University and company laboratories write software for outdoor handling work, such as picking up litter and taking samples. They need a small tracked robot with two arms, a camera head and its own computer. They change software daily and hardware now and then, so parts must come off with hand tools, and a damaged track must be cheap to mend on the spot.

The robot works on floors, paths and mown grass in dry weather. It drives up access ramps and through doors, and one person lifts it into a car. It must sense obstacles ahead and to both sides while the cameras watch the hands.

The laboratories' software fixes two bought units. The stereo camera measures 175 × 30 × 33 mm, with two M3 threads 36 mm apart underneath. The computer board measures 79 × 100 mm, with four M2.5 screws at 58 × 86 mm.

The maker is a small robot workshop. It has no budget for moulds or dies, and one fitter assembles each robot. Parts and labour should stay under 6,000 euros a robot.

| Need | Target or limit |
|---|---|
| Volume | 10 a year |
| Size, arms parked | at most 650 long, 600 wide, 400 mm high |
| Mass | at most 10 kg |
| Ground clearance under the hull | at least 50 mm |
| Speed on the level | at least 0.8 m/s |
| Ramp of 5° | drives up; stands still with power cut |
| Payload, each arm | 0.15 kg at full reach |
| Reach, shoulder to fingertips | at least 280 mm |
| Hands | open at least 35 mm; pinch a card |
| Picking off the floor | at least 100 mm ahead of the tracks |
| Camera's view | 80° to each side, 40° down |
| Run time | 1.5 h at 55 W average |
| Emergency stop (ISO 13850) | cuts all drives, computer stays on; release restarts nothing |

The designer's answer:

## What the ramp, the door and the reach ask

At the 10 kg limit, a 5° ramp pulls back with 98 N × sin 5° = 8.5 N. I allow 3 N a track for friction in the link joints, an estimate still to be tested. Each track then has to pull (8.5 + 6) / 2 = 7.3 N. Turning on grass is harder: I reckon on about 16 N a track, for a few seconds.

The 600 mm limit on width lets me set the tracks 449 mm apart, with a 354 mm hull between them. Clearance puts the hull's floor at 62 mm.

An arm stretched level has its payload 311 mm from the shoulder's lift axis: 0.15 kg × 9.81 × 0.311 = 0.46 N m. The arm's own weight adds about 0.8, so the lift joint must hold about 1.3 N m.

## Driving from the top of a triangle

A sprocket at one end of a flat track would take part of the robot's weight and every kerb through the motor's bearings. I put it at the top of a triangular loop instead. Four 65 mm rollers a side stand on the lower run, 274.5 mm from first to last, so the robot doesn't rock when it reaches.

For the drive I compare a geared motor with a brake against a hub motor. The geared motor would hold on a ramp, but needs a gearbox, brake, driver and encoder on each side. The hub motor has its driver, encoder and bearings inside, and the cost aim decides for it. It gives 0.55 N m rated and 1.1 peak, and its rated speed is 200 rpm. On a 14-tooth sprocket of 45 mm pitch radius that is 12 N rated and 24 N peak. Speed is 200 / 60 × 14 × 20 mm = 0.93 m/s. The price is that nothing holds the robot once power is off.

The motor hangs in a yoke that two springs push up, 64 N together, and this tensions the track. The springs stand 30 mm beside the track's plane, so each guide bears 32 N × 30 mm, nearly 1 N m. I therefore use hard-anodised 7075 posts and two PTFE-lined bushes on each, 28 mm between centres, which brings 34 N on a bush. The yoke has 11 mm of spare rise for wear; after that the links are changed.

## 840 links a year without a mould

A mould of perhaps 5,000 euros would put 500 euros on each robot in the first year. A bought rubber belt needs no mould, but one cut scraps the whole belt. I print the 84 links in PA12 powder, each hinged on a 3 mm stainless pin with a head and an E-clip, so the loop opens at any joint. Links are printed with their pin holes upright. The inner flanks of the guide horns lean outwards and lead a stray link back onto the rollers.

Printing also makes the frames, rollers, yokes, sprockets, arms and covers. Where a fit matters, the hole is bored, reamed or drilled afterwards. Nylon creeps under a tight screw, so turned aluminium sleeves and spacers carry the preload of the axle and track screws from metal to metal.

## A metal floor between the tracks

A printed floor as stiff as 2 mm aluminium would be about 7 mm thick, since nylon is some 40 times softer, and it would weigh more. The tub is therefore 5052 sheet, cut and bent five times, with clinched nuts and studs.

Two hexagonal aluminium bars cross the tub and tie the track units together. Each unit hangs on two M5 screws. Half of 10 kg acts 52.5 mm outside the tub's wall, which brings 1.3 N m to each screw. Tightened to 4 N m, a screw clamps with about 4 kN, and the joint at the wall would open only above 8 N m.

## Six servos an arm, nearly all alike

Each arm has shoulder pan, shoulder lift, elbow, wrist pitch, wrist roll and grip. One bus servo, the STS3215 (1.0 N m rated, 2.9 stall), does twelve of the robot's fourteen servo joints, so one spare serves all twelve. The elbow needs about 0.9 N m and wrist pitch about 0.5. The head's pan and tilt carry little more than the camera and hood.

The lift is the exception. Even an arm of 280 mm would need about 1.1 N m there. A counter-spring would add parts and fight the arm over half its swing. The STS3250 has the same outline and 1.57 N m rated, so it goes into the same holder.

Forks grip both horns of each pitch servo. They are printed with the fork's shape in the layers, so that bending doesn't peel the layers apart.

## Hands that close flat

Pivoting jaws change their angle as they open. I use two sliding fingers instead, with racks on opposite sides of one aluminium pinion and two 4 mm steel rods as guides. Each finger travels 21.5 mm. The heels stand 1.5 mm back, so the tips meet first. A small camera on a stem looks down at them.

## Eyes, battery and stop

The stereo camera sits in a pan-tilt head on a printed mast. A lidar stands on the nose, partly in a niche of the computer box. It looks ahead freely but for the two hands, and back past its sides through a 5 mm slit in the box's cheeks.

The battery holds 92 Wh. Two converters make 12 V for the servos. The stop button sits on the rear slope of the box and opens two relays in series, either of which cuts tracks and servos. Only a separate reset button closes them again. The computer is fed ahead of the relays. ISO 13850 asks for red on yellow. A yellow ring would show only 3 mm round the 49 mm cap before it met the slope's lower edge, so the red cap stands over a yellow plate of 100 × 55 mm, glued to the slope and clamped under the button.

## Leads across moving joints

A 5 mm power and data trunk and a thin camera lead cross each arm's pitch joints on the axis, in a 9 mm slot of the outer cheek, so they bend without being pulled. A loop in the arm's base serves the pan, and two thin leads wind round the gripper's hub. The right motor's lead runs in a groove of its track frame, under three clips.

## Building and mending

The tub gets its hardware, boards and battery tunnel first, then the cross bars and the two track units. The arms follow, plugged in while the tub is open. Then come the side decks, the centre deck with computer and lidar, and the box with the head on it. The battery slides in last, behind a door with two thumb screws. To open a track, the fitter presses the yoke down 4 mm and takes out one pin of the lower run, where it clears the hull.

## Check against the brief

The model that follows doesn't yet have the changes I ask for below under slope, obstacles and emergency stop. All three hold up the robot's release.

- **Volume:** met; ten a year need no mould or die.
- **Size:** met, about 547 × 524 × 333 mm over fingers, track units and hood.
- **Mass:** met on paper. I budgeted 7.3 kg; the parts add up to about 8.4, mostly because of the tracks. To be weighed.
- **Clearance:** met, 60 mm under the screw ends.
- **Speed:** 0.93 m/s at the motor's rated speed; to be tested under load.
- **Driving up 5°:** met on paper, 7.3 N needed against 12 N a track.
- **Standing on 5° with power cut:** missed. About 7 N pulls downhill against some 6 N of friction, so it creeps. It must be parked across the slope. Each sprocket needs a brake that a spring puts on and only power lifts, good for 8.5 N × 45 mm / 2, so at least 0.2 N m. Its room on the yoke has to be worked out, and it eats into the hub motor's saving.
- **Payload:** met on paper, 1.3 N m against 1.57 at the lift and 0.9 against 1.0 at the elbow. The elbow has little to spare; both need a warm endurance test. If the elbow runs too hot, it must get the STS3250 as well.
- **Reach:** met, 321 mm.
- **Hands:** opening met, 43 mm; pinching a card is to be tested.
- **Floor:** met, 123 mm ahead of the tracks with the forearm level and the hand pointing straight down.
- **Camera's view:** met on paper, 90° each way and 45° down. The camera's lead has only about 5 mm to spare at the farthest look, so this is to be tested.
- **Obstacles ahead and beside:** missed; even parked, each hand stands in the lidar's beam and hides a sector of nearly 20°. A distance sensor on either side of the nose must watch these sectors from under the hands. Its seat, its lead (the hub's seven ports are taken) and how much it sees with the arms at work have to be worked out. The lidar's beam also runs 180 mm above the floor and passes over anything lower, so sensors for low obstacles ahead and to both sides must be added too.
- **Run time:** 92 / 55 = 1.7 h; to be tested with all brakes and added sensors fitted. The brakes draw current as long as they are lifted, and 1.5 h leaves all these parts together only 92 / 1.5 − 55 = 6 W.
- **Emergency stop:** the circuit does what is asked on paper, to be tested. The button is red on yellow, as ISO 13850 asks. The arms have no brakes and sink when it is pressed. This hazard is still open: lift, elbow and wrist pitch need brakes, or a risk assessment must show that a sinking arm can't hurt anyone.
- **Bought camera and computer:** met, on their own threads and holes.
- **Hand tools and track repair:** met, one link at a time.
- **Cost:** not costed. Printing, the hub motors and one common servo serve it, but quotes and the fitter's hours must be added up against the 6,000 euros before release.

Two more limits remain. Turning on grass draws on the motors' peak torque, so only for short spells. How long they bear 16 N a track, against 12 rated, has yet to be worked out from their heating; if it is too short for work on grass, stronger motors must go in. The vents are open and the servos unsealed, so the robot stays in when it rains.

design.py (build123d, millimetres) builds the pieces and their assembly, and ends with product, the parts list, where each made piece names the folder of its shop programs. Part 1 of 4:

FILE: design.py
"""Tracked dual-arm field robot: two link tracks, two six-servo arms, a pan-tilt stereo camera and a lidar.

x points forward, y to the robot's left, z up. The origin lies on the floor, midway between the lower axles.
"""
import functools
import math

from build123d import *


# ---- Fits and fastenings
WALL = 2.5
POCKET_PLAY, FACE_PLAY = 0.2, 0.1  # a side, round a bought unit, and at a servo's screwed faces
SEAM = 0.5  # between shells that are screwed down apart
SLIDE_PLAY = 0.4  # between printed faces that slide
LEAD_IN = 0.5
M2_CLEAR, M2_HEAD = 2.4, 4.4
M3_CLEAR, M3_HEAD = 3.4, 6.2
INSERT_LENGTHS = {2: 4, 2.5: 4, 3: 5}  # heat-set inserts, 1 larger than their threads
PILOT_22, PILOT_29 = 1.7, 2.3  # for tapping screws 2.2 and 2.9
CLINCH_HOLE, STUD_HOLE = 4.2, 3
PEG_D, PEG_HOLE = 3.8, 4.2  # pegs under the printed shells find their holes in the tub's floor
ROD_CHAMFER, SLEEVE_CHAMFER = 0.3, 0.3

# ---- Track, about the middle plane of one unit
TRACK_Y = 224.5
LINKS, LINK_PITCH, LINK_HALF = 42, 20, 28.5
KNUCKLE_R, TREAD_DEPTH = 4.5, 9
LINK_BEND, LINK_WRAP = (80, -40), (-20, 115)  # how far a link folds in and out on its pin, and goes round on the rear roller
CENTRE_LUG, OUTER_LUG = 5.8, 23.2  # where the fork's lugs end and begin, across the link
HORN_Y, HORN_TOP, HORN_LEAN = (14.7, 19), 10, 22  # the inner flank leans out, and leads a link that arrives 3 mm off line back onto the wheel
RIM_CHAMFER = (0.8, 1.5)  # across and along the radius: where a roller's rim or a tooth's tip meets that flank
TOOTH_POCKET = 2.2  # how far past the pin line the two pockets for the sprocket's teeth go
PIN_D, PIN_HEAD_D, PIN_HEAD_H, PIN_LENGTH = 3, 5, 1.2, 60.5
FORK_HOLE, KNUCKLE_HOLE = 3.3, 3.4  # the pin goes in by hand
CLIP_GROOVE, CLIP_D, CLIP_T, CLIP_PLAY = 2.3, 6, 0.6, 0.4  # DIN 6799, on the far end of each pin
AXLE_PITCH, AXLE_Z = 91.5, 46  # all four rollers stand on the lane of the lower run
AXLES = [(k - 1.5) * AXLE_PITCH for k in range(4)]
AXLE_AT = [(x, AXLE_Z) for x in AXLES]
WRAP_R, LANE_PLAY, FLOOR_PIN = AXLE_Z - TREAD_DEPTH, 0.1, 9  # from an axle to the pins of a link that lies on its roller; x of one lower pin
ROLLER_R, ROLLER_HALF, ROLLER_RIM = WRAP_R - KNUCKLE_R - LANE_PLAY, 14.5, 2.5
SPOKES, SPOKE_T, SPOKE_FORK, SPOKE_SPREAD = 6, 1.6, 22, 50  # each spoke forks at this radius, by so many degrees to either side
BEARING_BORE, BEARING_D, BEARING_W = 8, 22, 7  # 608
BEARING_SEAT, BEARING_DEPTH = 21.94, 7.15  # pressed in; the axle holds both rings captive and pinches neither
SPROCKET_X, SPROCKET_TEETH, SPROCKET_HALF, SPROCKET_FLOOR = 66, 14, 14, 3
SPROCKET_R, TOOTH_STEP = LINK_PITCH / 2 / math.sin(math.pi / SPROCKET_TEETH), 360 / SPROCKET_TEETH
TOOTH_R, TOOTH_W, TOOTH_PLAY = 6.5, 6, 0.2  # round teeth, each between two knuckles
TOOTH_CIRCLE = math.sqrt(SPROCKET_R ** 2 - (LINK_PITCH / 2) ** 2) - math.sqrt((TOOTH_R + KNUCKLE_R + TOOTH_PLAY) ** 2 - (LINK_PITCH / 2) ** 2)
MOTOR_D, MOTOR_FACE, MOTOR_BACK, MOTOR_BOSS_D, MOTOR_BOSS_END = 75, SPROCKET_FLOOR - SPROCKET_HALF, 14, 19, -26
MOTOR_BOSS_CIRCLE, ROTOR_CIRCLE, ROTOR_TAP = 15.2, 30, 6  # the rotor's screws lie behind the yoke
FRAME_IN, FRAME_OUT, BEAM_TOP, AXLE_BOSS_R = 20, 31.5, 71, 15
TOWER_X, TOWER_TOP = (-35, 28), 113
CROSS_X, CROSS_Z, TOWER_SINK = (-25, 15), 103, 6
SPACER_WAIST, SPACER_COLLAR, SPACER_BLEND = 8, 4, 2  # the sprocket's teeth pass the waist by 5 mm with the yoke right down
TOWER_HOLE, TOWER_FIT = 8, 0.03  # reamed for the spacers' spigots
TOWER_WASHER, WASHER_T = 10.5, 1
AXLE_SINK, AXLE_PAD = 9, 17.5  # depth of the pockets for head and nut; y of the pad under a sleeve's flange
SLEEVE_HOLE, SLEEVE_FIT = 11, 0.06  # reamed, and the axle sleeve pressed in
SPRING_X, SPRING_Y = (SPROCKET_X - 26, SPROCKET_X + 26), -30
SPRING_D, SPRING_WIRE, SPRING_COILS, SPRING_FITTED, SPRING_FREE = 21, 1.8, 9, 45, 64  # 64 N a pair, 27 N at the top
SPRING_PILOT = SPRING_D - 2 * SPRING_WIRE - 0.6
LEDGE_Z, LEDGE_R, LEDGE_GUSSET, LEDGE_STEP, SPRING_SEAT = (70.5, 85.5), 11, 8, 6.5, 83
YOKE_Z, YOKE_SWELL = (SPRING_SEAT + SPRING_FITTED, 138.5), 2
# A new track ends the yoke's rise. Pressed right down, the yoke gives 5 mm of slack to close the loop, and the teeth pass the third
# roller by 1 mm. The stop screws' heads allow the spare, which takes up 13 mm of wear; then the links are changed
YOKE_TRAVEL, YOKE_SPARE = (-4, 0.25), 11
POST_FLANGE, POST_SPIGOT, POST_SOCKET, POST_FIT = 1.5, 11, 12, 0.05  # the spigot is pressed into a reamed socket
POST_FOOT, POST_TOP, POST_TAP, POST_DRILL = SPRING_SEAT - POST_FLANGE, 135.5, 12, 16
BUSH_BORE, BUSH_D, BUSH_L, BUSH_SEAT, GUIDE_PLAY = 8, 10, 8, 9.97, 0.08  # wrapped bush, ISO 3547, pressed into a reamed seat; anodising takes 0.03 of the play
GUIDE_Z, GUIDE_SLEEVE = (SPRING_SEAT + POST_FLANGE - YOKE_TRAVEL[0], POST_TOP - YOKE_SPARE), 15.5  # outer ends of the two bushes
MOTOR_LEAD, TOWER_WINDOW = (-5, 82), (40, 18)  # x, z where a motor's lead crosses its unit; the window passes its plug
MOTOR_LEAD_D, GROOVE_W, GROOVE_DEPTH, GROOVE_FOOT = 3.5, 4.5, 4, 60  # the right motor's lead passes the third roller in a groove of the frame
GROOVE_Y, GROOVE_Z = GROOVE_W / 2 - GROOVE_DEPTH - FRAME_IN, GROOVE_FOOT + GROOVE_W / 2  # the lead's middle
GROOVE_CLIP_X, GROOVE_CLIP_Z = (23, 52), 78  # two clips on its level run and one on its upright run keep it out of spokes and teeth
MOTOR_SOCKET, MOTOR_SOCKET_HOLE = (-62, 83), 10.2  # M8 panel socket in the tub's side

# ---- Hull
HULL_X, HULL_HALF, HULL_Z = (-158, 39), 177, (95, 143)
DECK_Z, DECK_UNDER = HULL_Z[1], 140
SPINE_HALF, SPINE_REAR, NOSE_X, NOSE_HALF = 73, -160, 146, 71.5
SHEET, BEND_R, EDGE_BREAK = 2, 2, 0.3
TUB_Z, TUB_REAR, TUB_FRONT, TUB_HALF, TUB_TOP = 62, -150, 99, 172, 116
TUB_LIP_HALF, TUB_LIP_END = 68.5, 143
TUB_STEP_X, TUB_SIDE_END, TUB_LOW = 36, 88, 92  # the side walls run on, lower, and stiffen the floor under the arms
TUB_RIM, TUB_RIM_END = 101, (-40, 70)  # round the rear corners the walls end just behind the decks' skirts; x, y where they rise
FLOOR_Z, LIP_Z = TUB_Z + SHEET, HULL_Z[0] + SHEET
CROSS_FLATS, CROSS_LENGTH = 11, 2 * (TUB_HALF - SHEET - POCKET_PLAY)  # hexagon bar; its screws draw the walls in on it
CROSS_PILOT, CROSS_PILOT_DEPTH, CROSS_TAP, CROSS_DRILL = 8.1, 4.5, 21, 25
RECESS_X, RECESS_Y, CHANNEL_X, RECESS_Z = (-76, -41), (100, 140), (-69, -49), 135
LOUVRE_X, LOUVRE_Y, LOUVRE_W = (-65, -46), range(108, 133, 6), 1.8
SPARE_HOLE, DECK_FRONT_HOLE, NOSE_HOLE = 3, (83.5, 136), (119.5, -35.5)
POST_D, WELL_FLOOR = 7.5, 4
SHELL_SCREW, SHELL_POSTS = (-133, 118), [(29, 95), (29, 157)]
SHELL_LUG_X = (14, HULL_X[1] - WALL)  # lies under the centre deck's rim
NOSE_SCREW, SPINE_POSTS, SPINE_SCREW = (117, 56), [(-85, 62), (-5, 62)], (60, 107)  # posts, and y, z of the rear screws
ADAPTER_HOLES, ADAPTER_AT, ADAPTER_Z = (27, 20), (-85.5, 120), 129.5
BOX_X, BOX_HALF, BOX_TOP = (-111.5, 106), 61, 216.5
SLOPE_FOOT_Z, SLOPE_TOP_X = 185, -59
SLIT_X, SLIT_Z = 54, (177, 182)
BOX_SCREWS, BOX_SEAT = [(-39, 54), (43, 54)], BOX_TOP - 2
BOX_POST_TOP = BOX_SEAT - 2.3  # short of the lid, so that the screws draw the rim onto the deck
VENTS = [((-51, -5), 43), ((0, 31), 22)]  # x and half width of each slotted field
VENT_PITCH, VENT_WIDTH, VENT_ANGLE = 4.4, 2, 65
STOP_X, STOP_D, STOP_HEIGHT, STOP_STROKE = -87.5, 49, 15.5, 3
STOP_PLATE = (100, 55, 1)  # across and along the slope, and its thickness under the button's flange
LIDAR_X, LIDAR_D, LIDAR_SEAM, LIDAR_HEIGHT, LIDAR_CIRCLE = 115, 60, 24, 44, 40
MICROPHONE_Y, MICROPHONE_Z = 15.5, 136.5

# ---- Inside the hull
# The cells take 74 x 65 x 37; strips, insulation and sleeve, the protection board on top and the leads' exit take the rest
BATTERY_AT, BATTERY_SIZE, BATTERY_STUDS, BATTERY_MOUTH = (-84, 0), (82, 73, 44), (46, 92), -140
TUNNEL_PLAY, TUNNEL_WALL, STUDS_AHEAD = 0.5, 2, 10  # the studs stand ahead of the pack's middle, where a driver passes the hub
PAD_SIZE, PAD_FITTED = (24, 56, 6), 4  # foam in front of the pack, squeezed by a third
DOOR_GAP, DOOR_HALF, DOOR_T, DOOR_SCREW = 39, 53, 3, (47, 86)  # half widths of the gap in the rear wall and of its door; y, z of a screw
BOARD_AT, BOARD_SIZE, BOARD_HOLES, BOARD_CORNER, BOARD_T, STANDOFF_L = (20, 0), (112, 92), (102, 82), 3, 1.6, 6
BOARD_TOP = TUB_Z + STANDOFF_L + BOARD_T
BOARD_PLUGS = {"battery": (-33, -13), "computer": (-35, 39), "reset": (-40, -41), "sense": (-2.5, 41), "stop": (-5, -41), "left converter": (22, 39),
               "right converter": (22, -39), "left track": (49, 28), "right track": (49, -16), "RS-485": (50, 5)}  # pin 1 of each
FEED_AT, FEED_SIZE, FEED_HOLES = (-1, 122), (46, 66), (36, 56)
FEED_PLUGS = {"converter": (-13, -3.6), "arm": (11, -3.5), "adapter": (-8.5, 27), "head": (3.5, 27)}  # pin 1 of each
EAR_T, EAR_REACH = 2, 6  # the cased modules stand on two ears, over studs in the floor
CONVERTER_AT, CONVERTER_SIZE = (-70, 118), (70, 50, 22)
RS485_AT, RS485_SIZE = (45, -59), (50, 22, 14)
# The hub stands on edge on the battery's tunnel with its ports forward; there, and behind the computer, a straight plug has room to go in
HUB_SIZE, HUB_SCREWS, HUB_PORTS, HUB_RIB = (28, 104, 14), 80, [-47, -37, -27, -17, 17, 27, 37, 47], 3
TUNNEL_TOP = FLOOR_Z + BATTERY_SIZE[2] + TUNNEL_PLAY + TUNNEL_WALL
HUB_AT = (-120, 0, TUNNEL_TOP + HUB_SIZE[0] / 2)  # the middle of its back
COMPUTER_AT, COMPUTER_SIZE, COMPUTER_HOLES, COMPUTER_Z = (-2.5, 0), (79, 100), (58, 86), 147  # Jetson Orin Nano kit
COMPUTER_PORTS = {"hub": (-28, 6), "speaker": (-28, 14.2), "camera": (-11, 6), "spare": (-11, 14.2), "supply": (30, 7)}  # y, and z over its underside
SPEAKER_AT, SPEAKER_HOLES, SPEAKER_Z = (15.5, 0), (25, 62), 208
MICROPHONE_X, MICROPHONE_SCREWS, MICROPHONE_SEAT = 136, 44, 133
SWITCH_AT, SWITCH_HOLE = (-94, 83), (30.2, 22.2)  # y, z in the rear wall, like the next three
FUSE_AT, FUSE_HOLE = (-64, 82), 12.9
RESET_AT, RESET_HOLE = (64, 82), 12.2
JACK_AT, JACK_HOLE = (94, 82), 8.2

# ---- Head
MAST_X, MAST_HALF, MAST_FOOT = (41, 101), 20, 195
MAST_SCREWS = [(46, 16), (96, 16)]
MAST_WINDOW, MAST_CLIP = (20, 9.5), (6, 254)  # in the rear wall: the window passes a USB-A plug; y, z of a lead's clip
HEAD_X, HEAD_PAN_Z, HEAD_TILT_Z = 81, 243, 285
HOOD_X, HOOD_HALF, HOOD_TOP, HOOD_WALL, HOOD_SCREWS = (63.5, 159), 97.5, 333, 3, 20
HOOD_PAD, HOOD_CLIP = HOOD_TOP - 5, (88, 56)
BEZEL_X, BEZEL_FOOT, BEZEL_SCREWS = (148, 151.5), 289, [(90, 293), (88.5, 324)]
CAMERA_SIZE, CAMERA_FACE, CAMERA_Z, BASELINE = (33, 175, 30), 155, 308, 120
CAMERA_SCREWS, CAMERA_LEAD_D = [(137, -18), (137, 18)], 3.5

# ---- Serial bus servo, STS3215 class: axis z, horn on +z, tail toward -x
SERVO_NOSE, SERVO_TAIL, SERVO_HALF, SERVO_FACE = 10.2, -35, 12.35, 16
SERVO_RIDGE, RIDGE_HALF, RIDGE_START = 17.5, 7, -12
HORN_D, HORN_FACE, HORN_CIRCLE, HORN_FLOOR, HORN_CLEAR = 20, 19, 14, 2.5, 3.2
CASE_Y, CASE_NEAR, CASE_FAR = 10.25, -8.3, {1: -29, -1: -32.75}  # case screws; the far pair differs on the two faces
CASE_SEAT = SERVO_FACE + 2  # where a case screw's head bears: two diameters of it enter the case
SOCKET_X, PLUG_HALF = -17, 10.7  # two plugs side by side, with their play
SADDLE_HALF, SADDLE_X, SADDLE_SCREWS = 20.6, (-44, -24), 20

# ---- Arm, given for the left one; y from the servos' middle plane
ARM_Y, ARM_IN, ARM_OUT, FORK_DEPTH = 124, -23.5, 35, 16.5
PAN_AT = (130, 128, 88)
LIFT_X, LIFT_Z, ELBOW_X, ELBOW_Z, WRIST_X = 165, 128, 107, 157, 196.5
BASE_TOP, BASE_FRONT, BASE_OUTER = 110, 114, TUB_HALF - SHEET - SEAM
BASE_SCREWS, BASE_PEGS = [(47, 80), (47, 161), (87, 80), (82, 159)], [(67, 77), (65, 162)]
SHOULDER_Z = (62.5, 115)
COVER_Y, COVER_SIZE, COVER_SINK, COVER_SCREW = 3, (24, 48, 1.5), 2, (9.2, 21.2)  # closes the shoulder's foot
UPPER_ARM_HALF, UPPER_ARM_END = 12, -75
LINK_HALF_HEIGHT, FORK_TIP, FOREARM_END, WRIST_END = 14.25, 11, 74, 63
# The trunk, three AWG 18 cores in a sleeve, and the camera's lead cross each pitch joint on its axis, in a slot of the thick outer cheek
TRUNK_D, CABLE_WAY, CHEEK_OPEN = 5, (23.5, ARM_OUT - WALL), 6  # y of the slot; how far past the axis it is open all round
PAN_WAY = (142.5, 152), (70, 81)  # y and z of the way beside the pan servo
ROLL_X = 42  # the roll servo's middle, from the wrist axis

# ---- Gripper: origin on the roll horn, x along the tool
PALM_X, PALM_HALF, PALM_TOP = (5.5, 43), 30.5, 15  # 3.5 clear of the wrist, so that two leads can wind round the hub
GRIP_SERVO_X = PALM_X[1] - SERVO_FACE
CAGE_X, CAGE_HALF, CAGE_Z, CAGE_SCREW_Y = (PALM_X[1], 60), 41, (18.5, 21.5), 22
CAGE_WALL_X, RAIL_TOP = PALM_X[1] + WALL, 24
ROD_D, ROD_LENGTH, ROD_X, ROD_Z = 4, 87, 56, 14.5
ROD_SEAT, ROD_LOOSE = 4.06, 4.2
ROD_GROOVE, ROD_CLIP_D = 3.2, 7  # DIN 6799: a clip outside each lug keeps the rod from walking
ROD_GROOVE_Y = (CAGE_HALF + CLIP_PLAY / 2, CAGE_HALF + CLIP_PLAY / 2 + CLIP_T + 0.05)
MODULE, PINION_TEETH, PRESSURE_ANGLE, PINION_W, PINION_BORE, BACKLASH = 2, 12, 25, 5.5, 4, 0.3
PINION_R = MODULE * PINION_TEETH / 2
JAW_OPEN, JAW_W, JAW_TIP, JAW_TIP_HALF, JAW_TAB_TOP = 21.5, 16, 106, 9.5, 30.5
JAW_HEEL = 1.5  # the heel stands back, so that the tips meet first and pinch thin things
JAW_RIBS, JAW_RIB_PITCH, RACK_GAPS = 8, 3, range(-2, 6)
STEM_SCREWS = [(21.5, -5), (21.5, 5)]
STEM_CLIP, LEAD_D = (10.5, 0, 30), 2.3  # holds the camera's lead
STEM_HEAD, STEM_TILT, STEM_PLATE = (9.5, 0, 49), 24, (36, 35, 5)
WRIST_CAMERA_HOLES = 28

ADD, CUT, KEEP = Mode.ADD, Mode.SUBTRACT, Mode.INTERSECT
X, Y, Z = Vector(1, 0, 0), Vector(0, 1, 0), Vector(0, 0, 1)
SIDES = (-1, 1)


# ======================================================================== features, used inside BuildPart

def span(half, middle=0):
    return middle - half, middle + half


def both(points):
    """Points (x, y) and their mirror images across the robot's middle plane."""
    return [(x, side * y) for x, y in points for side in SIDES]


def corners(size, at=(0, 0)):
    return [(at[0] + i * size[0] / 2, at[1] + j * size[1] / 2) for i in SIDES for j in SIDES]


def circle_points(d, count, start=0):
    turns = [math.radians(start + k * 360 / count) for k in range(count)]
    return [(d / 2 * math.cos(a), d / 2 * math.sin(a)) for a in turns]


def symmetric(half_outline):
    """A closed outline from its half with a positive second coordinate."""
    return [*half_outline, *((u, -v) for u, v in reversed(half_outline) if v)]


def block(x, y, z, mode=ADD):
    with Locations((min(x), min(y), min(z))):
        Box(abs(x[1] - x[0]), abs(y[1] - y[0]), abs(z[1] - z[0]), align=Align.MIN, mode=mode)


def rod(at, way, d, length, mode=ADD):
    with Locations(Plane(at, z_dir=way)):
        Cylinder(d / 2, length, align=(Align.CENTER, Align.CENTER, Align.MIN), mode=mode)


def cone(at, way, d0, d1, length, mode=ADD):
    with Locations(Plane(at, z_dir=way)):
        Cone(d0 / 2, d1 / 2, length, align=(Align.CENTER, Align.CENTER, Align.MIN), mode=mode)


def bore(at, way, d, depth):
    """A hole with a lead-in at its mouth."""
    rod(at, way, d, depth, CUT)
    cone(at, way, d + 2 * LEAD_IN, d, LEAD_IN, CUT)


def drill_point(at, way, d):
    """The cone that a twist drill leaves at a blind hole's end."""
    cone(at, way, d, 0, d / 2 / math.tan(math.radians(59)), CUT)


def pocket(x, y, z, mouth):
    """A square seat or window that opens toward mouth, along an axis, with a lead-in all round."""
    block(x, y, z, CUT)
    middle, size = Vector(*(sum(v) / 2 for v in (x, y, z))), Vector(*(abs(v[1] - v[0]) for v in (x, y, z)))
    plane = Plane(middle + mouth * abs(size.dot(mouth)) / 2, x_dir=Y if mouth.X else X, z_dir=mouth)
    with BuildSketch(mode=Mode.PRIVATE) as rim:
        Rectangle(*(abs(size.dot(way)) + 2 * LEAD_IN for way in (plane.x_dir, plane.y_dir)))
    extrude(plane * rim.sketch, -LEAD_IN, taper=45, mode=CUT)


def screw_hole(seat, way, grip, clear=M3_CLEAR, head=M3_HEAD, room=0):
    """The head bears at seat and faces way; room is the counterbore's depth."""
    rod(seat, -way, clear, grip, CUT)
    if room:
        rod(seat, way, head, room, CUT)


def insert_hole(at, way, thread=3):
    rod(at, way, thread + 1, INSERT_LENGTHS[thread] + 1.5, CUT)


def peg(x, y):
    """Enters a hole in the tub's floor."""
    rod((x, y, FLOOR_Z), -Z, PEG_D, SHEET - LEAD_IN)
    cone((x, y, TUB_Z + LEAD_IN), -Z, PEG_D, PEG_D - 2 * LEAD_IN, LEAD_IN)


def lead_clip(plane, d):
    """Snaps round a lead that runs along the plane's z; it opens toward the plane's y."""
    with BuildSketch(mode=Mode.PRIVATE) as clip:
        with Locations((0, -1.5)):
            RectangleRounded(d + 2.4, d + 4.4, 1)
        Circle(d / 2, mode=CUT)
        Rectangle(d - 0.5, d + 2, align=(Align.CENTER, Align.MIN), mode=CUT)
    extrude(plane * clip.sketch, 2, both=True)


def outline(points):
    """A sketch from corners (u, v), or (u, v, r) where a corner is rounded."""
    with BuildSketch(mode=Mode.PRIVATE) as sketch:
        Polygon(*[p[:2] for p in points], align=None)
        for u, v, r in (p for p in points if len(p) == 3):
            fillet(sketch.vertices().sort_by_distance((u, v, 0))[0], r)
    return sketch.sketch


def slot_outline(centre, length, width):
    with BuildSketch(mode=Mode.PRIVATE) as sketch:
        with Locations(centre):
            SlotOverall(length, width)
    return sketch.sketch


def prism(sketch, along, limits, mode=ADD):
    """Extrudes a sketch or a list of corners along "x" (sketched in y, z), "y" (in x, z) or "z" (in x, y)."""
    plane, way = {"x": (Plane.YZ, X), "y": (Plane.XZ, Y), "z": (Plane.XY, Z)}[along]
    sketch = outline(sketch) if isinstance(sketch, list) else sketch
    extrude(Pos(way * min(limits)) * (plane * sketch), max(limits) - min(limits), dir=way, mode=mode)


def turned(profile, axis=Axis.Z, mode=ADD):
    """Revolves corners (radius, height) about z or y."""
    revolve((Plane.XZ if axis == Axis.Z else Plane.XY) * outline(profile), axis, mode=mode)


def mirrored(shape):
    with BuildPart() as part:
        add(mirror(shape, Plane.XZ, mode=Mode.PRIVATE))
    return part.part


HORN_HOLES = circle_points(HORN_CIRCLE, 4, 45)
PINION_HOLES = circle_points(HORN_CIRCLE, 4)  # each under a tooth
BOSS_HOLES = circle_points(MOTOR_BOSS_CIRCLE, 3, 90)
ROTOR_HOLES = circle_points(ROTOR_CIRCLE, 4)
LIDAR_HOLES = circle_points(LIDAR_CIRCLE, 3, 60)
SLOPE = math.atan2(BOX_TOP - SLOPE_FOOT_Z, SLOPE_TOP_X - BOX_X[0])
STOP_PLANE = Plane((STOP_X, 0, SLOPE_FOOT_Z + (STOP_X - BOX_X[0]) * math.tan(SLOPE)), x_dir=Y, z_dir=(-math.sin(SLOPE), 0, math.cos(SLOPE)))
STEM_PLANE = Plane(STEM_HEAD, x_dir=Y, z_dir=X.rotate(Axis.Y, STEM_TILT))
STEM_PLANE = Plane(STEM_PLANE.from_local_coords((0, STEM_PLATE[1] / 2 - 1, 0)), x_dir=Y, z_dir=STEM_PLANE.z_dir)


# ======================================================================== the track's loop

def solve(function, low, high):
    for _ in range(45):
        middle = (low + high) / 2
        low, high = (middle, high) if function(middle) < 0 else (low, middle)
    return low


def track_run(way, sprocket_z, travel):
    """The pins (x, z) from the floor round the front (1) or rear (-1) roller, on whose rim the knuckles lie, and straight up into the sprocket."""
    def step(heading):
        pins.append((pins[-1][0] + LINK_PITCH * math.cos(heading), pins[-1][1] + LINK_PITCH * math.sin(heading)))

    def sight(x, z):
        """Bearing and distance from the last pin."""
        return math.atan2(z - pins[-1][1], x - pins[-1][0]) % math.tau, math.dist((x, z), pins[-1])

    pins = [(way * (FLOOR_PIN - travel), TREAD_DEPTH)]  # the rear run is worked out in the mirror
    while True:
        (to_roller, near), (to_sprocket, far) = sight(AXLES[-1], AXLE_Z), sight(way * SPROCKET_X, sprocket_z)
        links = round(math.sqrt(far ** 2 - SPROCKET_R ** 2) / LINK_PITCH)
        run = links * LINK_PITCH
        on_floor = pins[-1][0] + LINK_PITCH < AXLES[-1] and pins[-1][1] < AXLE_Z
        on_rim = 0 if on_floor else to_roller - math.acos((near ** 2 + LINK_PITCH ** 2 - WRAP_R ** 2) / (2 * near * LINK_PITCH))
        straight = to_sprocket - math.acos((far ** 2 + run ** 2 - SPROCKET_R ** 2) / (2 * far * run))
        if pins[-1][1] > AXLE_Z and straight <= on_rim:
            for _ in range(links):
                step(straight)
            return [(way * x, z) for x, z in pins]
        step(on_rim)


def track_loop(travel):
    """After the robot has driven so far: the pins, from one on the floor forward, and the sprocket's height and turn."""
    def runs(sprocket_z):
        front, rear = track_run(1, sprocket_z, travel), track_run(-1, sprocket_z, travel)
        enter, leave = (math.degrees(math.atan2(z - sprocket_z, x - SPROCKET_X)) for x, z in (front[-1], rear[-1]))
        return front, rear, enter, len(front) + len(rear) - 2 + (leave - enter) / TOOTH_STEP

    height = solve(lambda z: runs(z)[3] - LINKS, 110, 140)  # the springs lift the sprocket until the loop is taut
    front, rear, enter, _ = runs(height)
    seats = [(SPROCKET_X + x, height + z) for x, z in circle_points(2 * SPROCKET_R, SPROCKET_TEETH, enter)]
    return front[:-1] + seats[:LINKS + 2 - len(front) - len(rear)] + rear[:0:-1], height, enter - (len(front) - 1) * TOOTH_STEP


def headings(pins):
    return [math.degrees(math.atan2(z1 - z, x1 - x)) for (x, z), (x1, z1) in zip(pins, pins[1:] + pins[:1])]


def shortest(angle):
    return (angle + 180) % 360 - 180


PINS, SPROCKET_Z, SPROCKET_TURN = track_loop(0)
HEADINGS = headings(PINS)
WRAPPED = max(k for k, pin in enumerate(PINS) if math.isclose(math.dist(pin, AXLE_AT[0]), WRAP_R)) - 1  # the lowest link on the rear roller


# ======================================================================== track units

def make_track_link():
    """Origin on the pin of its fork, x toward the next pin, z toward the inside of the loop."""
    pitch, r, clear = LINK_PITCH, KNUCKLE_R, KNUCKLE_R + SLIDE_PLAY
    knuckle, lean = (CENTRE_LUG + SLIDE_PLAY, OUTER_LUG - SLIDE_PLAY), (HORN_TOP - r) * math.tan(math.radians(HORN_LEAN))
    body = [(0, 0), (0, CENTRE_LUG), (clear, CENTRE_LUG), (clear, OUTER_LUG), (0, OUTER_LUG), (0, LINK_HALF), (7, LINK_HALF),
            (13, knuckle[1]), (pitch, knuckle[1]), (pitch, knuckle[0]), (pitch - clear, knuckle[0]), (pitch - clear, 0)]
    tread = [(0.5, 0), (0.5, 4), (2, CENTRE_LUG), (clear, CENTRE_LUG), (clear, 9), (8.5, 13), (14, 13), (14, 16.5), (8.5, 16.5), (clear, 20.5),
             (clear, OUTER_LUG), (2, OUTER_LUG), (0.5, 25), (0.5, LINK_HALF), (7, LINK_HALF), (18.5, 16.5), (18.5, 12), (9, 2), (9, 0)]
    with BuildPart() as part:
        prism(symmetric(body), "z", span(r))
        prism(symmetric(tread), "z", (-TREAD_DEPTH, 0))
        block((clear, pitch - clear), span(10), (-r - 1.5, 0))
        rod((0, -CENTRE_LUG, 0), Y, 2 * r, 2 * CENTRE_LUG)
        # the lane in the middle is hollowed to a roller's rim, so that the loop keeps its length as it runs
        rod((pitch / 2, -CENTRE_LUG, math.sqrt(WRAP_R ** 2 - (pitch / 2) ** 2)), Y, 2 * (WRAP_R - r), 2 * CENTRE_LUG, CUT)
        for side in SIDES:
            block((clear, pitch), (side * CENTRE_LUG, side * HORN_Y[0]), (-TOOTH_POCKET, r), CUT)  # pocket for a tooth
            rod((0, side * OUTER_LUG, 0), side * Y, 2 * r, LINK_HALF - OUTER_LUG)
            rod((pitch, side * knuckle[0], 0), side * Y, 2 * r, knuckle[1] - knuckle[0])
            prism([(6, r), (8.75, HORN_TOP, 1), (11.25, HORN_TOP, 1), (14, r)], "y", [side * y for y in HORN_Y])
            prism([(side * HORN_Y[0], r), (side * (HORN_Y[0] + lean), HORN_TOP), (side * HORN_Y[0], HORN_TOP)], "x", (0, pitch), CUT)
        # each hole is set in by its play, so that the pitch holds under tension
        bore(((FORK_HOLE - PIN_D) / 2, -LINK_HALF, 0), Y, FORK_HOLE, 2 * LINK_HALF)
        bore((pitch - (KNUCKLE_HOLE - PIN_D) / 2, -knuckle[1], 0), Y, KNUCKLE_HOLE, 2 * knuckle[1])
    return part.part


PIN_GROOVE = (-2 * LINK_HALF - CLIP_PLAY, -2 * LINK_HALF - CLIP_PLAY - CLIP_T - 0.05)


def make_track_pin():
    """Held between its head and an E-clip, so that the track opens at any joint."""
    tip, r = PIN_HEAD_H - PIN_LENGTH, PIN_D / 2
    groove = [(r, PIN_GROOVE[1]), (CLIP_GROOVE / 2, PIN_GROOVE[1]), (CLIP_GROOVE / 2, PIN_GROOVE[0]), (r, PIN_GROOVE[0])]
    with BuildPart() as part:
        turned([(0, tip), (r - ROD_CHAMFER, tip), (r, tip + ROD_CHAMFER), *groove, (r, 0), (PIN_HEAD_D / 2, 0), (PIN_HEAD_D / 2, PIN_HEAD_H), (0, PIN_HEAD_H)])
    return part.part


def rim_chamfer(r, y):
    """Breaks the edge at radius r of a wheel's face at y."""
    across, along = RIM_CHAMFER
    turned([(r, y - math.copysign(across, y)), (r, y), (r - along, y)], Axis.Y, CUT)


def make_roller():
    """One wide closed rim on six forked spokes."""
    hub_r, rim_r = BEARING_D / 2 + 3, ROLLER_R - ROLLER_RIM
    with BuildSketch() as spoke:
        Rectangle(SPOKE_FORK, SPOKE_T, align=(Align.MIN, Align.CENTER))
        with Locations(*(Location((SPOKE_FORK, 0), side * SPOKE_SPREAD) for side in SIDES)):
            Rectangle(ROLLER_R - SPOKE_FORK + 2, SPOKE_T, align=(Align.MIN, Align.CENTER))
    with BuildSketch() as wheel:
        Circle(ROLLER_R)
        Circle(rim_r, mode=CUT)
        Circle(hub_r)
        with PolarLocations(0, SPOKES, -4):
            add(spoke.sketch)
        fillet([corner for window in wheel.face().inner_wires() for corner in window.vertices()], 0.8)
    with BuildPart() as part:
        prism(wheel.sketch, "y", span(ROLLER_HALF))
        for side in SIDES:
            rim_chamfer(ROLLER_R, side * ROLLER_HALF)
            bore((0, side * ROLLER_HALF, 0), -side * Y, BEARING_SEAT, BEARING_DEPTH)  # seat of a 608
        rod((0, -ROLLER_HALF, 0), Y, BEARING_D - 3, 2 * ROLLER_HALF, CUT)
    return part.part


def frame_plate(side, pockets):
    """Beam, axle bosses and tower, common to both frames; side is the way that its outer face looks; pockets: x limits of the hollows in the beam."""
    end, y_in, y_out = AXLES[-1] + AXLE_BOSS_R, side * FRAME_IN, side * FRAME_OUT
    beam = outline([(-end, AXLE_Z), (end, AXLE_Z), (end, BEAM_TOP, 12), (TOWER_X[1], BEAM_TOP, 3), (TOWER_X[1], TOWER_TOP, 9),
                    (TOWER_X[0], TOWER_TOP, 9), (TOWER_X[0], BEAM_TOP, 3), (-end, BEAM_TOP, 12)])
    with BuildSketch() as shape:
        add(beam)
        with Locations(*AXLE_AT):
            Circle(AXLE_BOSS_R)
    with BuildPart() as part:
        prism(shape.sketch, "y", (y_in, y_out))
        fillet(part.faces().sort_by(Axis.Y)[-(side > 0)].edges(), 2)
        for a, b in pockets:
            prism(slot_outline(((a + b) / 2, (AXLE_Z + BEAM_TOP) / 2), b - a, 18), "y", (y_in, y_out - side * 3), CUT)
        prism(slot_outline((sum(CROSS_X) / 2, CROSS_Z - 1), CROSS_X[1] - CROSS_X[0] - 18, 15), "y", (y_in, y_out - side * 3), CUT)
        for x, z in AXLE_AT:  # pad and hole of the axle sleeve
            cone((x, y_in, z), -side * Y, 26, 22, FRAME_IN - AXLE_PAD)
            bore((x, side * AXLE_PAD, z), side * Y, SLEEVE_HOLE, FRAME_OUT)
        for x in CROSS_X:
            bore((x, y_out, CROSS_Z), -side * Y, TOWER_WASHER, TOWER_SINK)
            bore((x, y_in, CROSS_Z), side * Y, TOWER_HOLE, FRAME_OUT)
    return part.part


BEAM_BAYS = [(a + 12, b - 12) for a, b in zip(AXLES, AXLES[1:])]


def tower_window():
    x, z = MOTOR_LEAD
    return outline([(x + u, z + v, 6) for u, v in symmetric([(-TOWER_WINDOW[0] / 2, TOWER_WINDOW[1] / 2), (TOWER_WINDOW[0] / 2, TOWER_WINDOW[1] / 2)])])


def make_spring_frame():
    """Under the ledge the beam is solid, for the guide posts twist it."""
    plate = frame_plate(-1, [BEAM_BAYS[0], (BEAM_BAYS[1][0], MOTOR_LEAD[0]), (SPRING_X[1] + LEDGE_R, BEAM_BAYS[2][1])])
    rear, face = SPRING_X[0] - LEDGE_R, SPRING_Y - LEDGE_R
    with BuildSketch() as nut_pocket:
        with Locations(*AXLE_AT):
            RegularPolygon(13.3 / 2, 6, major_radius=False)  # ISO 7040 M8
    with BuildPart() as part:
        add(plate)
        prism(slot_outline((SPROCKET_X, SPRING_Y), SPRING_X[1] - SPRING_X[0] + 2 * LEDGE_R, 2 * LEDGE_R), "z", LEDGE_Z)
        prism([(-FRAME_OUT + 2, LEDGE_Z[0] - LEDGE_GUSSET - 1.7), (-FRAME_OUT + 2, LEDGE_Z[0]), (face, LEDGE_Z[0])], "x", SPRING_X)
        prism([(rear - 7, -FRAME_IN), (rear - 7, -FRAME_OUT), (rear + 0.5, -FRAME_OUT, 6), (rear + 4, face + 4), (SPRING_X[0], -FRAME_IN)],
              "z", (LEDGE_Z[0], POST_FOOT))  # the ledge blends into the tower
        prism(nut_pocket.sketch, "y", (-FRAME_OUT, AXLE_SINK - FRAME_OUT), CUT)
        prism(tower_window(), "y", (-FRAME_IN, 3 - FRAME_OUT), CUT)  # lightening pocket
        for x, end in zip(SPRING_X, SIDES):  # seat and socket of a guide post
            cone((x, SPRING_Y, LEDGE_Z[0]), -Z, 2 * LEDGE_R - 2, 3, LEDGE_GUSSET - 0.5)
            rod((x, SPRING_Y, POST_FOOT), Z, 2 * LEDGE_R + 0.2, LEDGE_Z[1] - POST_FOOT, CUT)
            block((x - end * LEDGE_STEP, x + end * LEDGE_STEP), (face, SPRING_Y + LEDGE_R), (POST_FOOT, LEDGE_Z[1]), CUT)  # the seat's rim ends square
            bore((x, SPRING_Y, POST_FOOT), -Z, POST_SOCKET, POST_SPIGOT + 1)
            drill_point((x, SPRING_Y, POST_FOOT - POST_SPIGOT - 1), -Z, POST_SOCKET)
        # groove for the motor's lead, and the clips into which it is pressed
        (behind, ahead), (low, high) = span(GROOVE_W / 2, SPROCKET_X), span(GROOVE_W / 2, GROOVE_Z)
        prism([(ahead, LEDGE_Z[1]), (ahead, low, 13), (MOTOR_LEAD[0] + 8, low, 8), (MOTOR_LEAD[0] + 2, MOTOR_LEAD[1]),
               (MOTOR_LEAD[0] + 12, MOTOR_LEAD[1]), (MOTOR_LEAD[0] + 22, high, 6), (behind, high, 9), (behind, LEDGE_Z[1])],
              "y", (-FRAME_IN - GROOVE_DEPTH, SPRING_Y + LEDGE_R), CUT)
        lead_clip(Plane((SPROCKET_X, GROOVE_Y, GROOVE_CLIP_Z), x_dir=X, z_dir=Z), MOTOR_LEAD_D)
        for x in GROOVE_CLIP_X:
            lead_clip(Plane((x, GROOVE_Y, GROOVE_Z), x_dir=-Z, z_dir=X), MOTOR_LEAD_D)
    return part.part


def make_plain_frame():
    plate = frame_plate(1, BEAM_BAYS)
    with BuildPart() as part:
        add(plate)
        for x, z in AXLE_AT:
            rod((x, FRAME_OUT, z), -Y, 13.8, AXLE_SINK, CUT)
        prism(tower_window(), "y", (FRAME_IN, FRAME_OUT), CUT)
    return part.part


def make_guide_post():
    """Origin under its flange, which the spring holds down on the ledge."""
    spigot, shaft, top, c = (POST_SOCKET + POST_FIT) / 2, (BUSH_BORE - GUIDE_PLAY) / 2, POST_TOP - POST_FOOT, LEAD_IN
    with BuildPart() as part:
        turned([(0, -POST_SPIGOT), (spigot - c, -POST_SPIGOT), (spigot, c - POST_SPIGOT), (spigot, 0), (SPRING_D / 2, 0), (SPRING_D / 2, POST_FLANGE),
                (SPRING_PILOT / 2, POST_FLANGE), (SPRING_PILOT / 2, 2 * POST_FLANGE), (shaft, 2 * POST_FLANGE), (shaft, top - c), (shaft - c, top), (0, top)])
        rod((0, 0, top), -Z, 5, POST_TAP, CUT)
        rod((0, 0, top), -Z, 4.2, POST_DRILL, CUT)
        drill_point((0, 0, top - POST_DRILL), -Z, 4.2)
    return part.part


def make_yoke():
    """Carries the hub motor by its boss, and rides on the two posts inside the springs."""
    face, back = SPRING_Y - LEDGE_R, SPRING_Y + LEDGE_R
    foot, head_seat = GUIDE_Z
    with BuildSketch() as plan:
        with BuildLine():
            Line((SPRING_X[0], back), (SPRING_X[1], back))
            ThreePointArc((SPRING_X[0], face), (SPROCKET_X, face - YOKE_SWELL), (SPRING_X[1], face))
            for x, end in zip(SPRING_X, SIDES):
                ThreePointArc((x, face), (x + end * LEDGE_R, SPRING_Y), (x, back))
        make_face()
    with BuildPart() as part:
        prism(plan.sketch, "z", YOKE_Z)
        fillet(part.faces().sort_by(Axis.Z)[-1].edges(), 3)
        block(span(14.5, SPROCKET_X), (face - YOKE_SWELL, back), (SPROCKET_Z - 13, YOKE_Z[0]))
        prism(plan.sketch, "z", (foot, YOKE_Z[1]), KEEP)
        for x in SPRING_X:
            rod((x, SPRING_Y, foot), Z, GUIDE_SLEEVE, YOKE_Z[0] - foot)  # guide sleeve and lower stop
            rod((x, SPRING_Y, YOKE_Z[0]), -Z, SPRING_PILOT, YOKE_Z[0] - head_seat + 3)
            rod((x, SPRING_Y, foot), Z, BUSH_BORE + 0.8, head_seat - foot, CUT)
            rod((x, SPRING_Y, head_seat), Z, BUSH_D + 1, YOKE_Z[1] - head_seat, CUT)
            for z, way in zip(GUIDE_Z, (Z, -Z)):
                bore((x, SPRING_Y, z), way, BUSH_SEAT, BUSH_L)
        bore((SPROCKET_X, back, SPROCKET_Z), -Y, MOTOR_BOSS_D + 0.3, back - MOTOR_BOSS_END)
        rod((SPROCKET_X, back, SPROCKET_Z), -Y, 8, 2 * LEDGE_R + YOKE_SWELL, CUT)
        block(span(2.2, SPROCKET_X), (face - YOKE_SWELL, back), (SPROCKET_Z - 13, SPROCKET_Z), CUT)  # the lead is laid in from below, plug and all
        for x, z in BOSS_HOLES:
            screw_hole((SPROCKET_X + x, MOTOR_BOSS_END - 10, SPROCKET_Z + z), -Y, 10, 2.9, 5, 6 + YOKE_SWELL)
    return part.part


def make_sprocket():
    """A flat star with round teeth, screwed to the rotor's face; behind it a drum round the rotor carries a second row. The knuckles lie on the drum."""
    drum, tip = SPROCKET_R - KNUCKLE_R - LANE_PLAY, TOOTH_CIRCLE + TOOTH_R
    half_step, row = math.pi / SPROCKET_TEETH, SPROCKET_HALF - TOOTH_W
    root = TOOTH_CIRCLE * math.cos(half_step)
    with BuildSketch() as star:
        Circle(root)
        with PolarLocations(TOOTH_CIRCLE, SPROCKET_TEETH, math.degrees(half_step)):
            Circle(TOOTH_R)
        with PolarLocations(root, SPROCKET_TEETH):
            Circle(TOOTH_CIRCLE * math.sin(half_step) - TOOTH_R + 0.05, mode=CUT)
    with BuildPart() as part:
        prism(star.sketch, "y", (-SPROCKET_HALF, -row))
        rod((0, -row, 0), Y, 2 * drum, row + SPROCKET_HALF)
        prism(star.sketch, "y", (row, SPROCKET_HALF))
        for side in SIDES:
            rim_chamfer(tip, side * SPROCKET_HALF)
        bore((0, SPROCKET_HALF, 0), -Y, MOTOR_D + 0.3, SPROCKET_HALF - MOTOR_FACE)
        rod((0, MOTOR_FACE, 0), -Y, MOTOR_BOSS_D + 2, SPROCKET_FLOOR, CUT)
        for x, z in ROTOR_HOLES:
            screw_hole((x, -SPROCKET_HALF, z), -Y, SPROCKET_FLOOR)
    return part.part


def make_motor_stator():
    """Hub motor, DDSM315 class: the fixed boss with the wound core and its driver."""
    with BuildPart() as part:
        turned([(3, MOTOR_BOSS_END), (MOTOR_BOSS_D / 2, MOTOR_BOSS_END), (MOTOR_BOSS_D / 2, -4), (32, -4), (32, 11), (0, 11), (0, -20), (3, -20)], Axis.Y)
        for x, z in BOSS_HOLES:
            rod((x, MOTOR_BOSS_END, z), Y, 2.5, 8, CUT)
    return part.part


def make_motor_rotor():
    r, neck = MOTOR_D / 2, MOTOR_BOSS_D / 2 + 0.05
    with BuildPart() as part:
        turned([(neck, MOTOR_FACE), (r, MOTOR_FACE, 1), (r, MOTOR_BACK, 1), (0, MOTOR_BACK), (0, 11.3), (32.5, 11.3), (32.5, -4.3), (neck, -4.3)], Axis.Y)
        for x, z in ROTOR_HOLES:
            rod((x, MOTOR_FACE, z), Y, 3, ROTOR_TAP, CUT)
    return part.part


def make_spring():
    with BuildPart() as part:
        rod((0, 0, 0), Z, SPRING_D, SPRING_FITTED)
        rod((0, 0, 0), Z, SPRING_D - 2 * SPRING_WIRE, SPRING_FITTED, CUT)
    return part.part

# Turned sleeves: bore, then (diameter, length) of each step from z = 0. All preload passes from metal to metal, and the
# nylon frames lie between wide shoulders. An axle screw (8 N m) clamps two axle sleeves, the inner rings and their spacer.
# A tower screw (4 N m) clamps washer, spacer, standoff, tub and cross member; the standoff's pilot lines the last two up
TOWER_FLOOR, TOWER_SPIGOT, TOWER_SHOULDER = FRAME_OUT - TOWER_SINK - FRAME_IN, TOWER_HOLE - TOWER_FIT, 14
STANDOFF_PILOT = SHEET + 4
BEARING_SPACER = (8.2, [(12, 2 * (ROLLER_HALF - BEARING_W))])
AXLE_SLEEVE = (8.2, [(12, 1), (16, AXLE_PAD - ROLLER_HALF - 1), (SLEEVE_HOLE + SLEEVE_FIT, FRAME_OUT - AXLE_SINK - AXLE_PAD)])
TOWER_SPACER = (5.2, [(TOWER_SPIGOT, TOWER_FLOOR), (TOWER_SHOULDER, 2 * FRAME_IN), (TOWER_SPIGOT, TOWER_FLOOR)])
SPACER_NECK = span(FRAME_IN - SPACER_COLLAR, TOWER_FLOOR + FRAME_IN)
TRACK_STANDOFF = (5.2, [(TOWER_SPIGOT, STANDOFF_PILOT), (TOWER_SHOULDER, TRACK_Y - FRAME_OUT - TUB_HALF), (TOWER_WASHER - 0.3, TOWER_SINK)])


def sleeve(bore_d, steps):
    with BuildPart() as part:
        z = 0
        for d, length in steps:
            rod((0, 0, z), Z, d, length)
            z += length
        chamfer(part.edges().filter_by(GeomType.CIRCLE).group_by(Axis.Z)[-1], SLEEVE_CHAMFER)
        chamfer(part.edges().filter_by(GeomType.CIRCLE).group_by(Axis.Z)[0], SLEEVE_CHAMFER)
        rod((0, 0, 0), Z, bore_d, z, CUT)
    return part.part


def make_bearing_spacer():
    return sleeve(*BEARING_SPACER)


def make_axle_sleeve():
    return sleeve(*AXLE_SLEEVE)


def make_tower_spacer():
    """Waisted between its two collars, so that the sprocket clears it over the yoke's whole travel."""
    blank, (near, far) = sleeve(*TOWER_SPACER), SPACER_NECK
    with BuildPart() as part:
        add(blank)
        turned([(TOWER_SHOULDER / 2, near), (SPACER_WAIST / 2, near, SPACER_BLEND), (SPACER_WAIST / 2, far, SPACER_BLEND), (TOWER_SHOULDER / 2, far)], mode=CUT)
    return part.part


def make_track_standoff():
    return sleeve(*TRACK_STANDOFF)


def make_cross_member():
    """Ties the two track units together through the tub."""
    half, corner = CROSS_LENGTH / 2, CROSS_FLATS / math.sqrt(3)
    edge = corner - CROSS_FLATS / 2
    with BuildPart() as part:
        hexagon(CROSS_FLATS, span(half))
        turned([(0, -half), (CROSS_FLATS / 2, -half), (corner + edge, 2 * edge - half), (corner + edge, half - 2 * edge), (CROSS_FLATS / 2, half), (0, half)], mode=KEEP)
        for side in SIDES:
            end = Vector(0, 0, side * half)
            rod(end, -side * Z, CROSS_PILOT, CROSS_PILOT_DEPTH, CUT)
            cone(end - side * Z * CROSS_PILOT_DEPTH, -side * Z, CROSS_PILOT, 4.2, (CROSS_PILOT - 4.2) / 2 / math.tan(math.radians(59)), CUT)
            rod(end, -side * Z, 5, CROSS_TAP, CUT)
            rod(end, -side * Z, 4.2, CROSS_DRILL, CUT)
    return part.part


# ======================================================================== hull

def pair(at, pitch, along):
    return [(at[0] + side * pitch / 2 * (along == "x"), at[1] + side * pitch / 2 * (along == "y")) for side in SIDES]


def ear_holes(size, along, at=(0, 0)):
    return pair(at, size[along == "y"] + 2 * EAR_REACH, along)


BATTERY_HOLES = corners(BATTERY_STUDS, (BATTERY_AT[0] + STUDS_AHEAD, BATTERY_AT[1]))
STANDOFF_HOLES = corners(BOARD_HOLES, BOARD_AT) + both(corners(FEED_HOLES, FEED_AT))
MODULE_HOLES = both(ear_holes(CONVERTER_SIZE, "y", CONVERTER_AT)) + ear_holes(RS485_SIZE, "x", RS485_AT)
FLOOR_NUTS = both([SHELL_SCREW, *BASE_SCREWS])
REAR_NUTS = [(side * y, z) for y, z in (SPINE_SCREW, DOOR_SCREW) for side in SIDES]
FLOOR_PEGS = both(SHELL_POSTS + SPINE_POSTS + BASE_PEGS)
FLOOR_HOLES = [*((x, y, PEG_HOLE) for x, y in FLOOR_PEGS), *((x, y, CLINCH_HOLE) for x, y in FLOOR_NUTS + STANDOFF_HOLES),
               *((x, y, STUD_HOLE) for x, y in BATTERY_HOLES + MODULE_HOLES)]
REAR_HOLES = [(*FUSE_AT, FUSE_HOLE), (*RESET_AT, RESET_HOLE), (*JACK_AT, JACK_HOLE), *((y, z, CLINCH_HOLE) for y, z in REAR_NUTS)]
SIDE_HOLES = [*((x, CROSS_Z, TOWER_HOLE + POCKET_PLAY) for x in CROSS_X), (*MOTOR_SOCKET, MOTOR_SOCKET_HOLE)]
BEND_OUT = BEND_R + SHEET
# half the floor between its bends; each slot beside the front wall is a bend relief
TUB_FLOOR = [(TUB_REAR + BEND_OUT, 0), (TUB_REAR + BEND_OUT, TUB_HALF - BEND_OUT), (TUB_FRONT - 8, TUB_HALF - BEND_OUT), (TUB_FRONT, TUB_HALF - 14),
             (TUB_FRONT, TUB_LIP_HALF + 2.5), (TUB_FRONT - 6, TUB_LIP_HALF + 2.5), (TUB_FRONT - 6, TUB_LIP_HALF), (TUB_FRONT - BEND_OUT, TUB_LIP_HALF),
             (TUB_FRONT - BEND_OUT, 0)]
TUB_SIDE_X, TUB_REAR_HALF = (TUB_REAR + BEND_OUT + 1, TUB_SIDE_END), TUB_HALF - BEND_OUT - 1


def cut_edges(sheet):
    """Where a folded sheet's two skins end: its square edges, without the short ones across its thickness and in its reliefs."""
    faces = {}
    for face in sheet.faces():
        for edge in face.edges():
            faces.setdefault(edge, []).append(face.normal_at(edge.position_at(0.5)))
    return [edge for edge, (a, b) in faces.items() if abs(a.dot(b)) < 0.1 and edge.length > 2 * SHEET]


def make_tub():
    """Folded floor and walls."""
    def wall(outer, way, top=TUB_TOP):
        root, inner = outer - way * (BEND_OUT + 0.5), outer - way * SHEET
        return [(root, TUB_Z), (outer, TUB_Z, BEND_OUT), (outer, top), (inner, top), (inner, FLOOR_Z, BEND_R), (root, FLOOR_Z)]

    root, inner = TUB_FRONT - BEND_OUT - 0.5, TUB_FRONT - SHEET
    with BuildPart() as part:
        prism(symmetric(TUB_FLOOR[1:-1]), "z", (TUB_Z, FLOOR_Z))
        prism([(root, TUB_Z), (TUB_FRONT, TUB_Z, BEND_OUT), (TUB_FRONT, HULL_Z[0], BEND_R), (TUB_LIP_END, HULL_Z[0]), (TUB_LIP_END, LIP_Z),
               (inner, LIP_Z, BEND_OUT), (inner, FLOOR_Z, BEND_R), (root, FLOOR_Z)], "y", span(TUB_LIP_HALF))
        for side in SIDES:
            for top, x in ((TUB_RIM, (TUB_SIDE_X[0], TUB_RIM_END[0])), (TUB_TOP, (TUB_RIM_END[0], TUB_STEP_X)), (TUB_LOW, (TUB_STEP_X, TUB_SIDE_END))):
                prism(wall(side * TUB_HALF, side, top), "x", x)
            for top, y in ((TUB_TOP, (DOOR_GAP, TUB_RIM_END[1])), (TUB_RIM, (TUB_RIM_END[1], TUB_REAR_HALF))):
                prism(wall(TUB_REAR, -1, top), "y", [side * v for v in y])
        block((TUB_REAR, TUB_REAR + SHEET), span(SWITCH_HOLE[0] / 2, SWITCH_AT[0]), span(SWITCH_HOLE[1] / 2, SWITCH_AT[1]), CUT)
        # the cut edges are brushed in the flat, on both faces: the outline, the switch's cut-out and the sill under the battery door
        sill = TUB_REAR + BEND_OUT
        chamfer([e for e in cut_edges(part.part) if (e.center() - Vector(sill, 0, TUB_Z)).length > BEND_OUT], EDGE_BREAK)
        for z, way in ((TUB_Z, 1), (FLOOR_Z, -1)):
            prism([(sill, z), (sill + EDGE_BREAK, z), (sill, z + way * EDGE_BREAK)], "y", span(DOOR_GAP + EDGE_BREAK), CUT)
        for side in SIDES:
            for x, z, d in SIDE_HOLES:
                rod((x, side * TUB_HALF, z), -side * Y, d, SHEET, CUT)
        for x, y, d in FLOOR_HOLES:
            rod((x, y, TUB_Z), Z, d, SHEET, CUT)
        for x, y in FLOOR_PEGS:  # these stay open, and are broken too; the other holes are covered by what is clinched or screwed in them
            for z, way in ((TUB_Z, Z), (FLOOR_Z, -Z)):
                cone((x, y, z), way, PEG_HOLE + 2 * EDGE_BREAK, PEG_HOLE, EDGE_BREAK, CUT)
        for x, y in both([NOSE_SCREW]):
            rod((x, y, HULL_Z[0]), Z, CLINCH_HOLE, SHEET, CUT)
        for y, z, d in REAR_HOLES:
            rod((TUB_REAR, y, z), X, d, SHEET, CUT)
    return part.part


def deck_post(x, y):
    """Stands on the tub's floor, where its peg locates the deck."""
    rod((x, y, FLOOR_Z), Z, POST_D, DECK_UNDER - FLOOR_Z)
    cone((x, y, DECK_UNDER), -Z, POST_D + 5, POST_D, 5)
    peg(x, y)


def deck_well(x, y, foot, d, top=DECK_Z):
    """A hollow post whose screw goes in from above."""
    rod((x, y, foot), Z, d + 4, top - WALL - foot)
    screw_hole((x, y, foot + WELL_FLOOR), Z, WELL_FLOOR, M3_CLEAR + 0.6, d, top - foot)


@functools.cache
def make_left_deck():
    floor = RECESS_Z - WALL
    with BuildPart() as part:
        block(HULL_X, (SPINE_HALF + SEAM, HULL_HALF), HULL_Z)
        block((HULL_X[0] + WALL, HULL_X[1] - WALL), (SPINE_HALF, HULL_HALF - WALL), (HULL_Z[0], DECK_UNDER), CUT)
        block((RECESS_X[0] - 2, RECESS_X[1] + 2), (RECESS_Y[0] - 2, RECESS_Y[1] + 2), (floor, DECK_UNDER))
        block((CHANNEL_X[0] - 2, CHANNEL_X[1] + 2), (SPINE_HALF + SEAM, RECESS_Y[0]), (floor, DECK_UNDER))
        for x, y in corners(ADAPTER_HOLES, ADAPTER_AT):
            rod((x, y, ADAPTER_Z), Z, 6, DECK_UNDER - ADAPTER_Z)
            rod((x, y, ADAPTER_Z), Z, PILOT_29, DECK_Z - ADAPTER_Z, CUT)
        edge, top = SPINE_HALF + SEAM, floor - SEAM
        prism([(edge, DECK_UNDER), (edge + 3, DECK_UNDER), (edge + 3, top - 3), (edge - 4.5, top - 3), (edge - 4.5, top), (edge, top)], "x", SHELL_LUG_X)
        block(RECESS_X, RECESS_Y, (RECESS_Z, DECK_Z), CUT)
        block(CHANNEL_X, (SPINE_HALF, RECESS_Y[0]), (RECESS_Z, DECK_Z), CUT)
        for y in LOUVRE_Y:
            block(LOUVRE_X, span(LOUVRE_W / 2, y), (floor, RECESS_Z), CUT)
        for x, y in SHELL_POSTS:
            deck_post(x, y)
        deck_well(*SHELL_SCREW, FLOOR_Z, M3_HEAD)
        rod((HULL_X[1], *DECK_FRONT_HOLE), -X, SPARE_HOLE, WALL, CUT)
        for x in CROSS_X:  # passes over the track standoffs
            prism([(x - 7.5, HULL_Z[0]), (x + 7.5, HULL_Z[0]), (x + 7.5, CROSS_Z + 7.5, 7), (x - 7.5, CROSS_Z + 7.5, 7)], "y", (HULL_HALF - WALL, HULL_HALF), CUT)
    return part.part


def make_right_deck():
    return mirrored(make_left_deck())
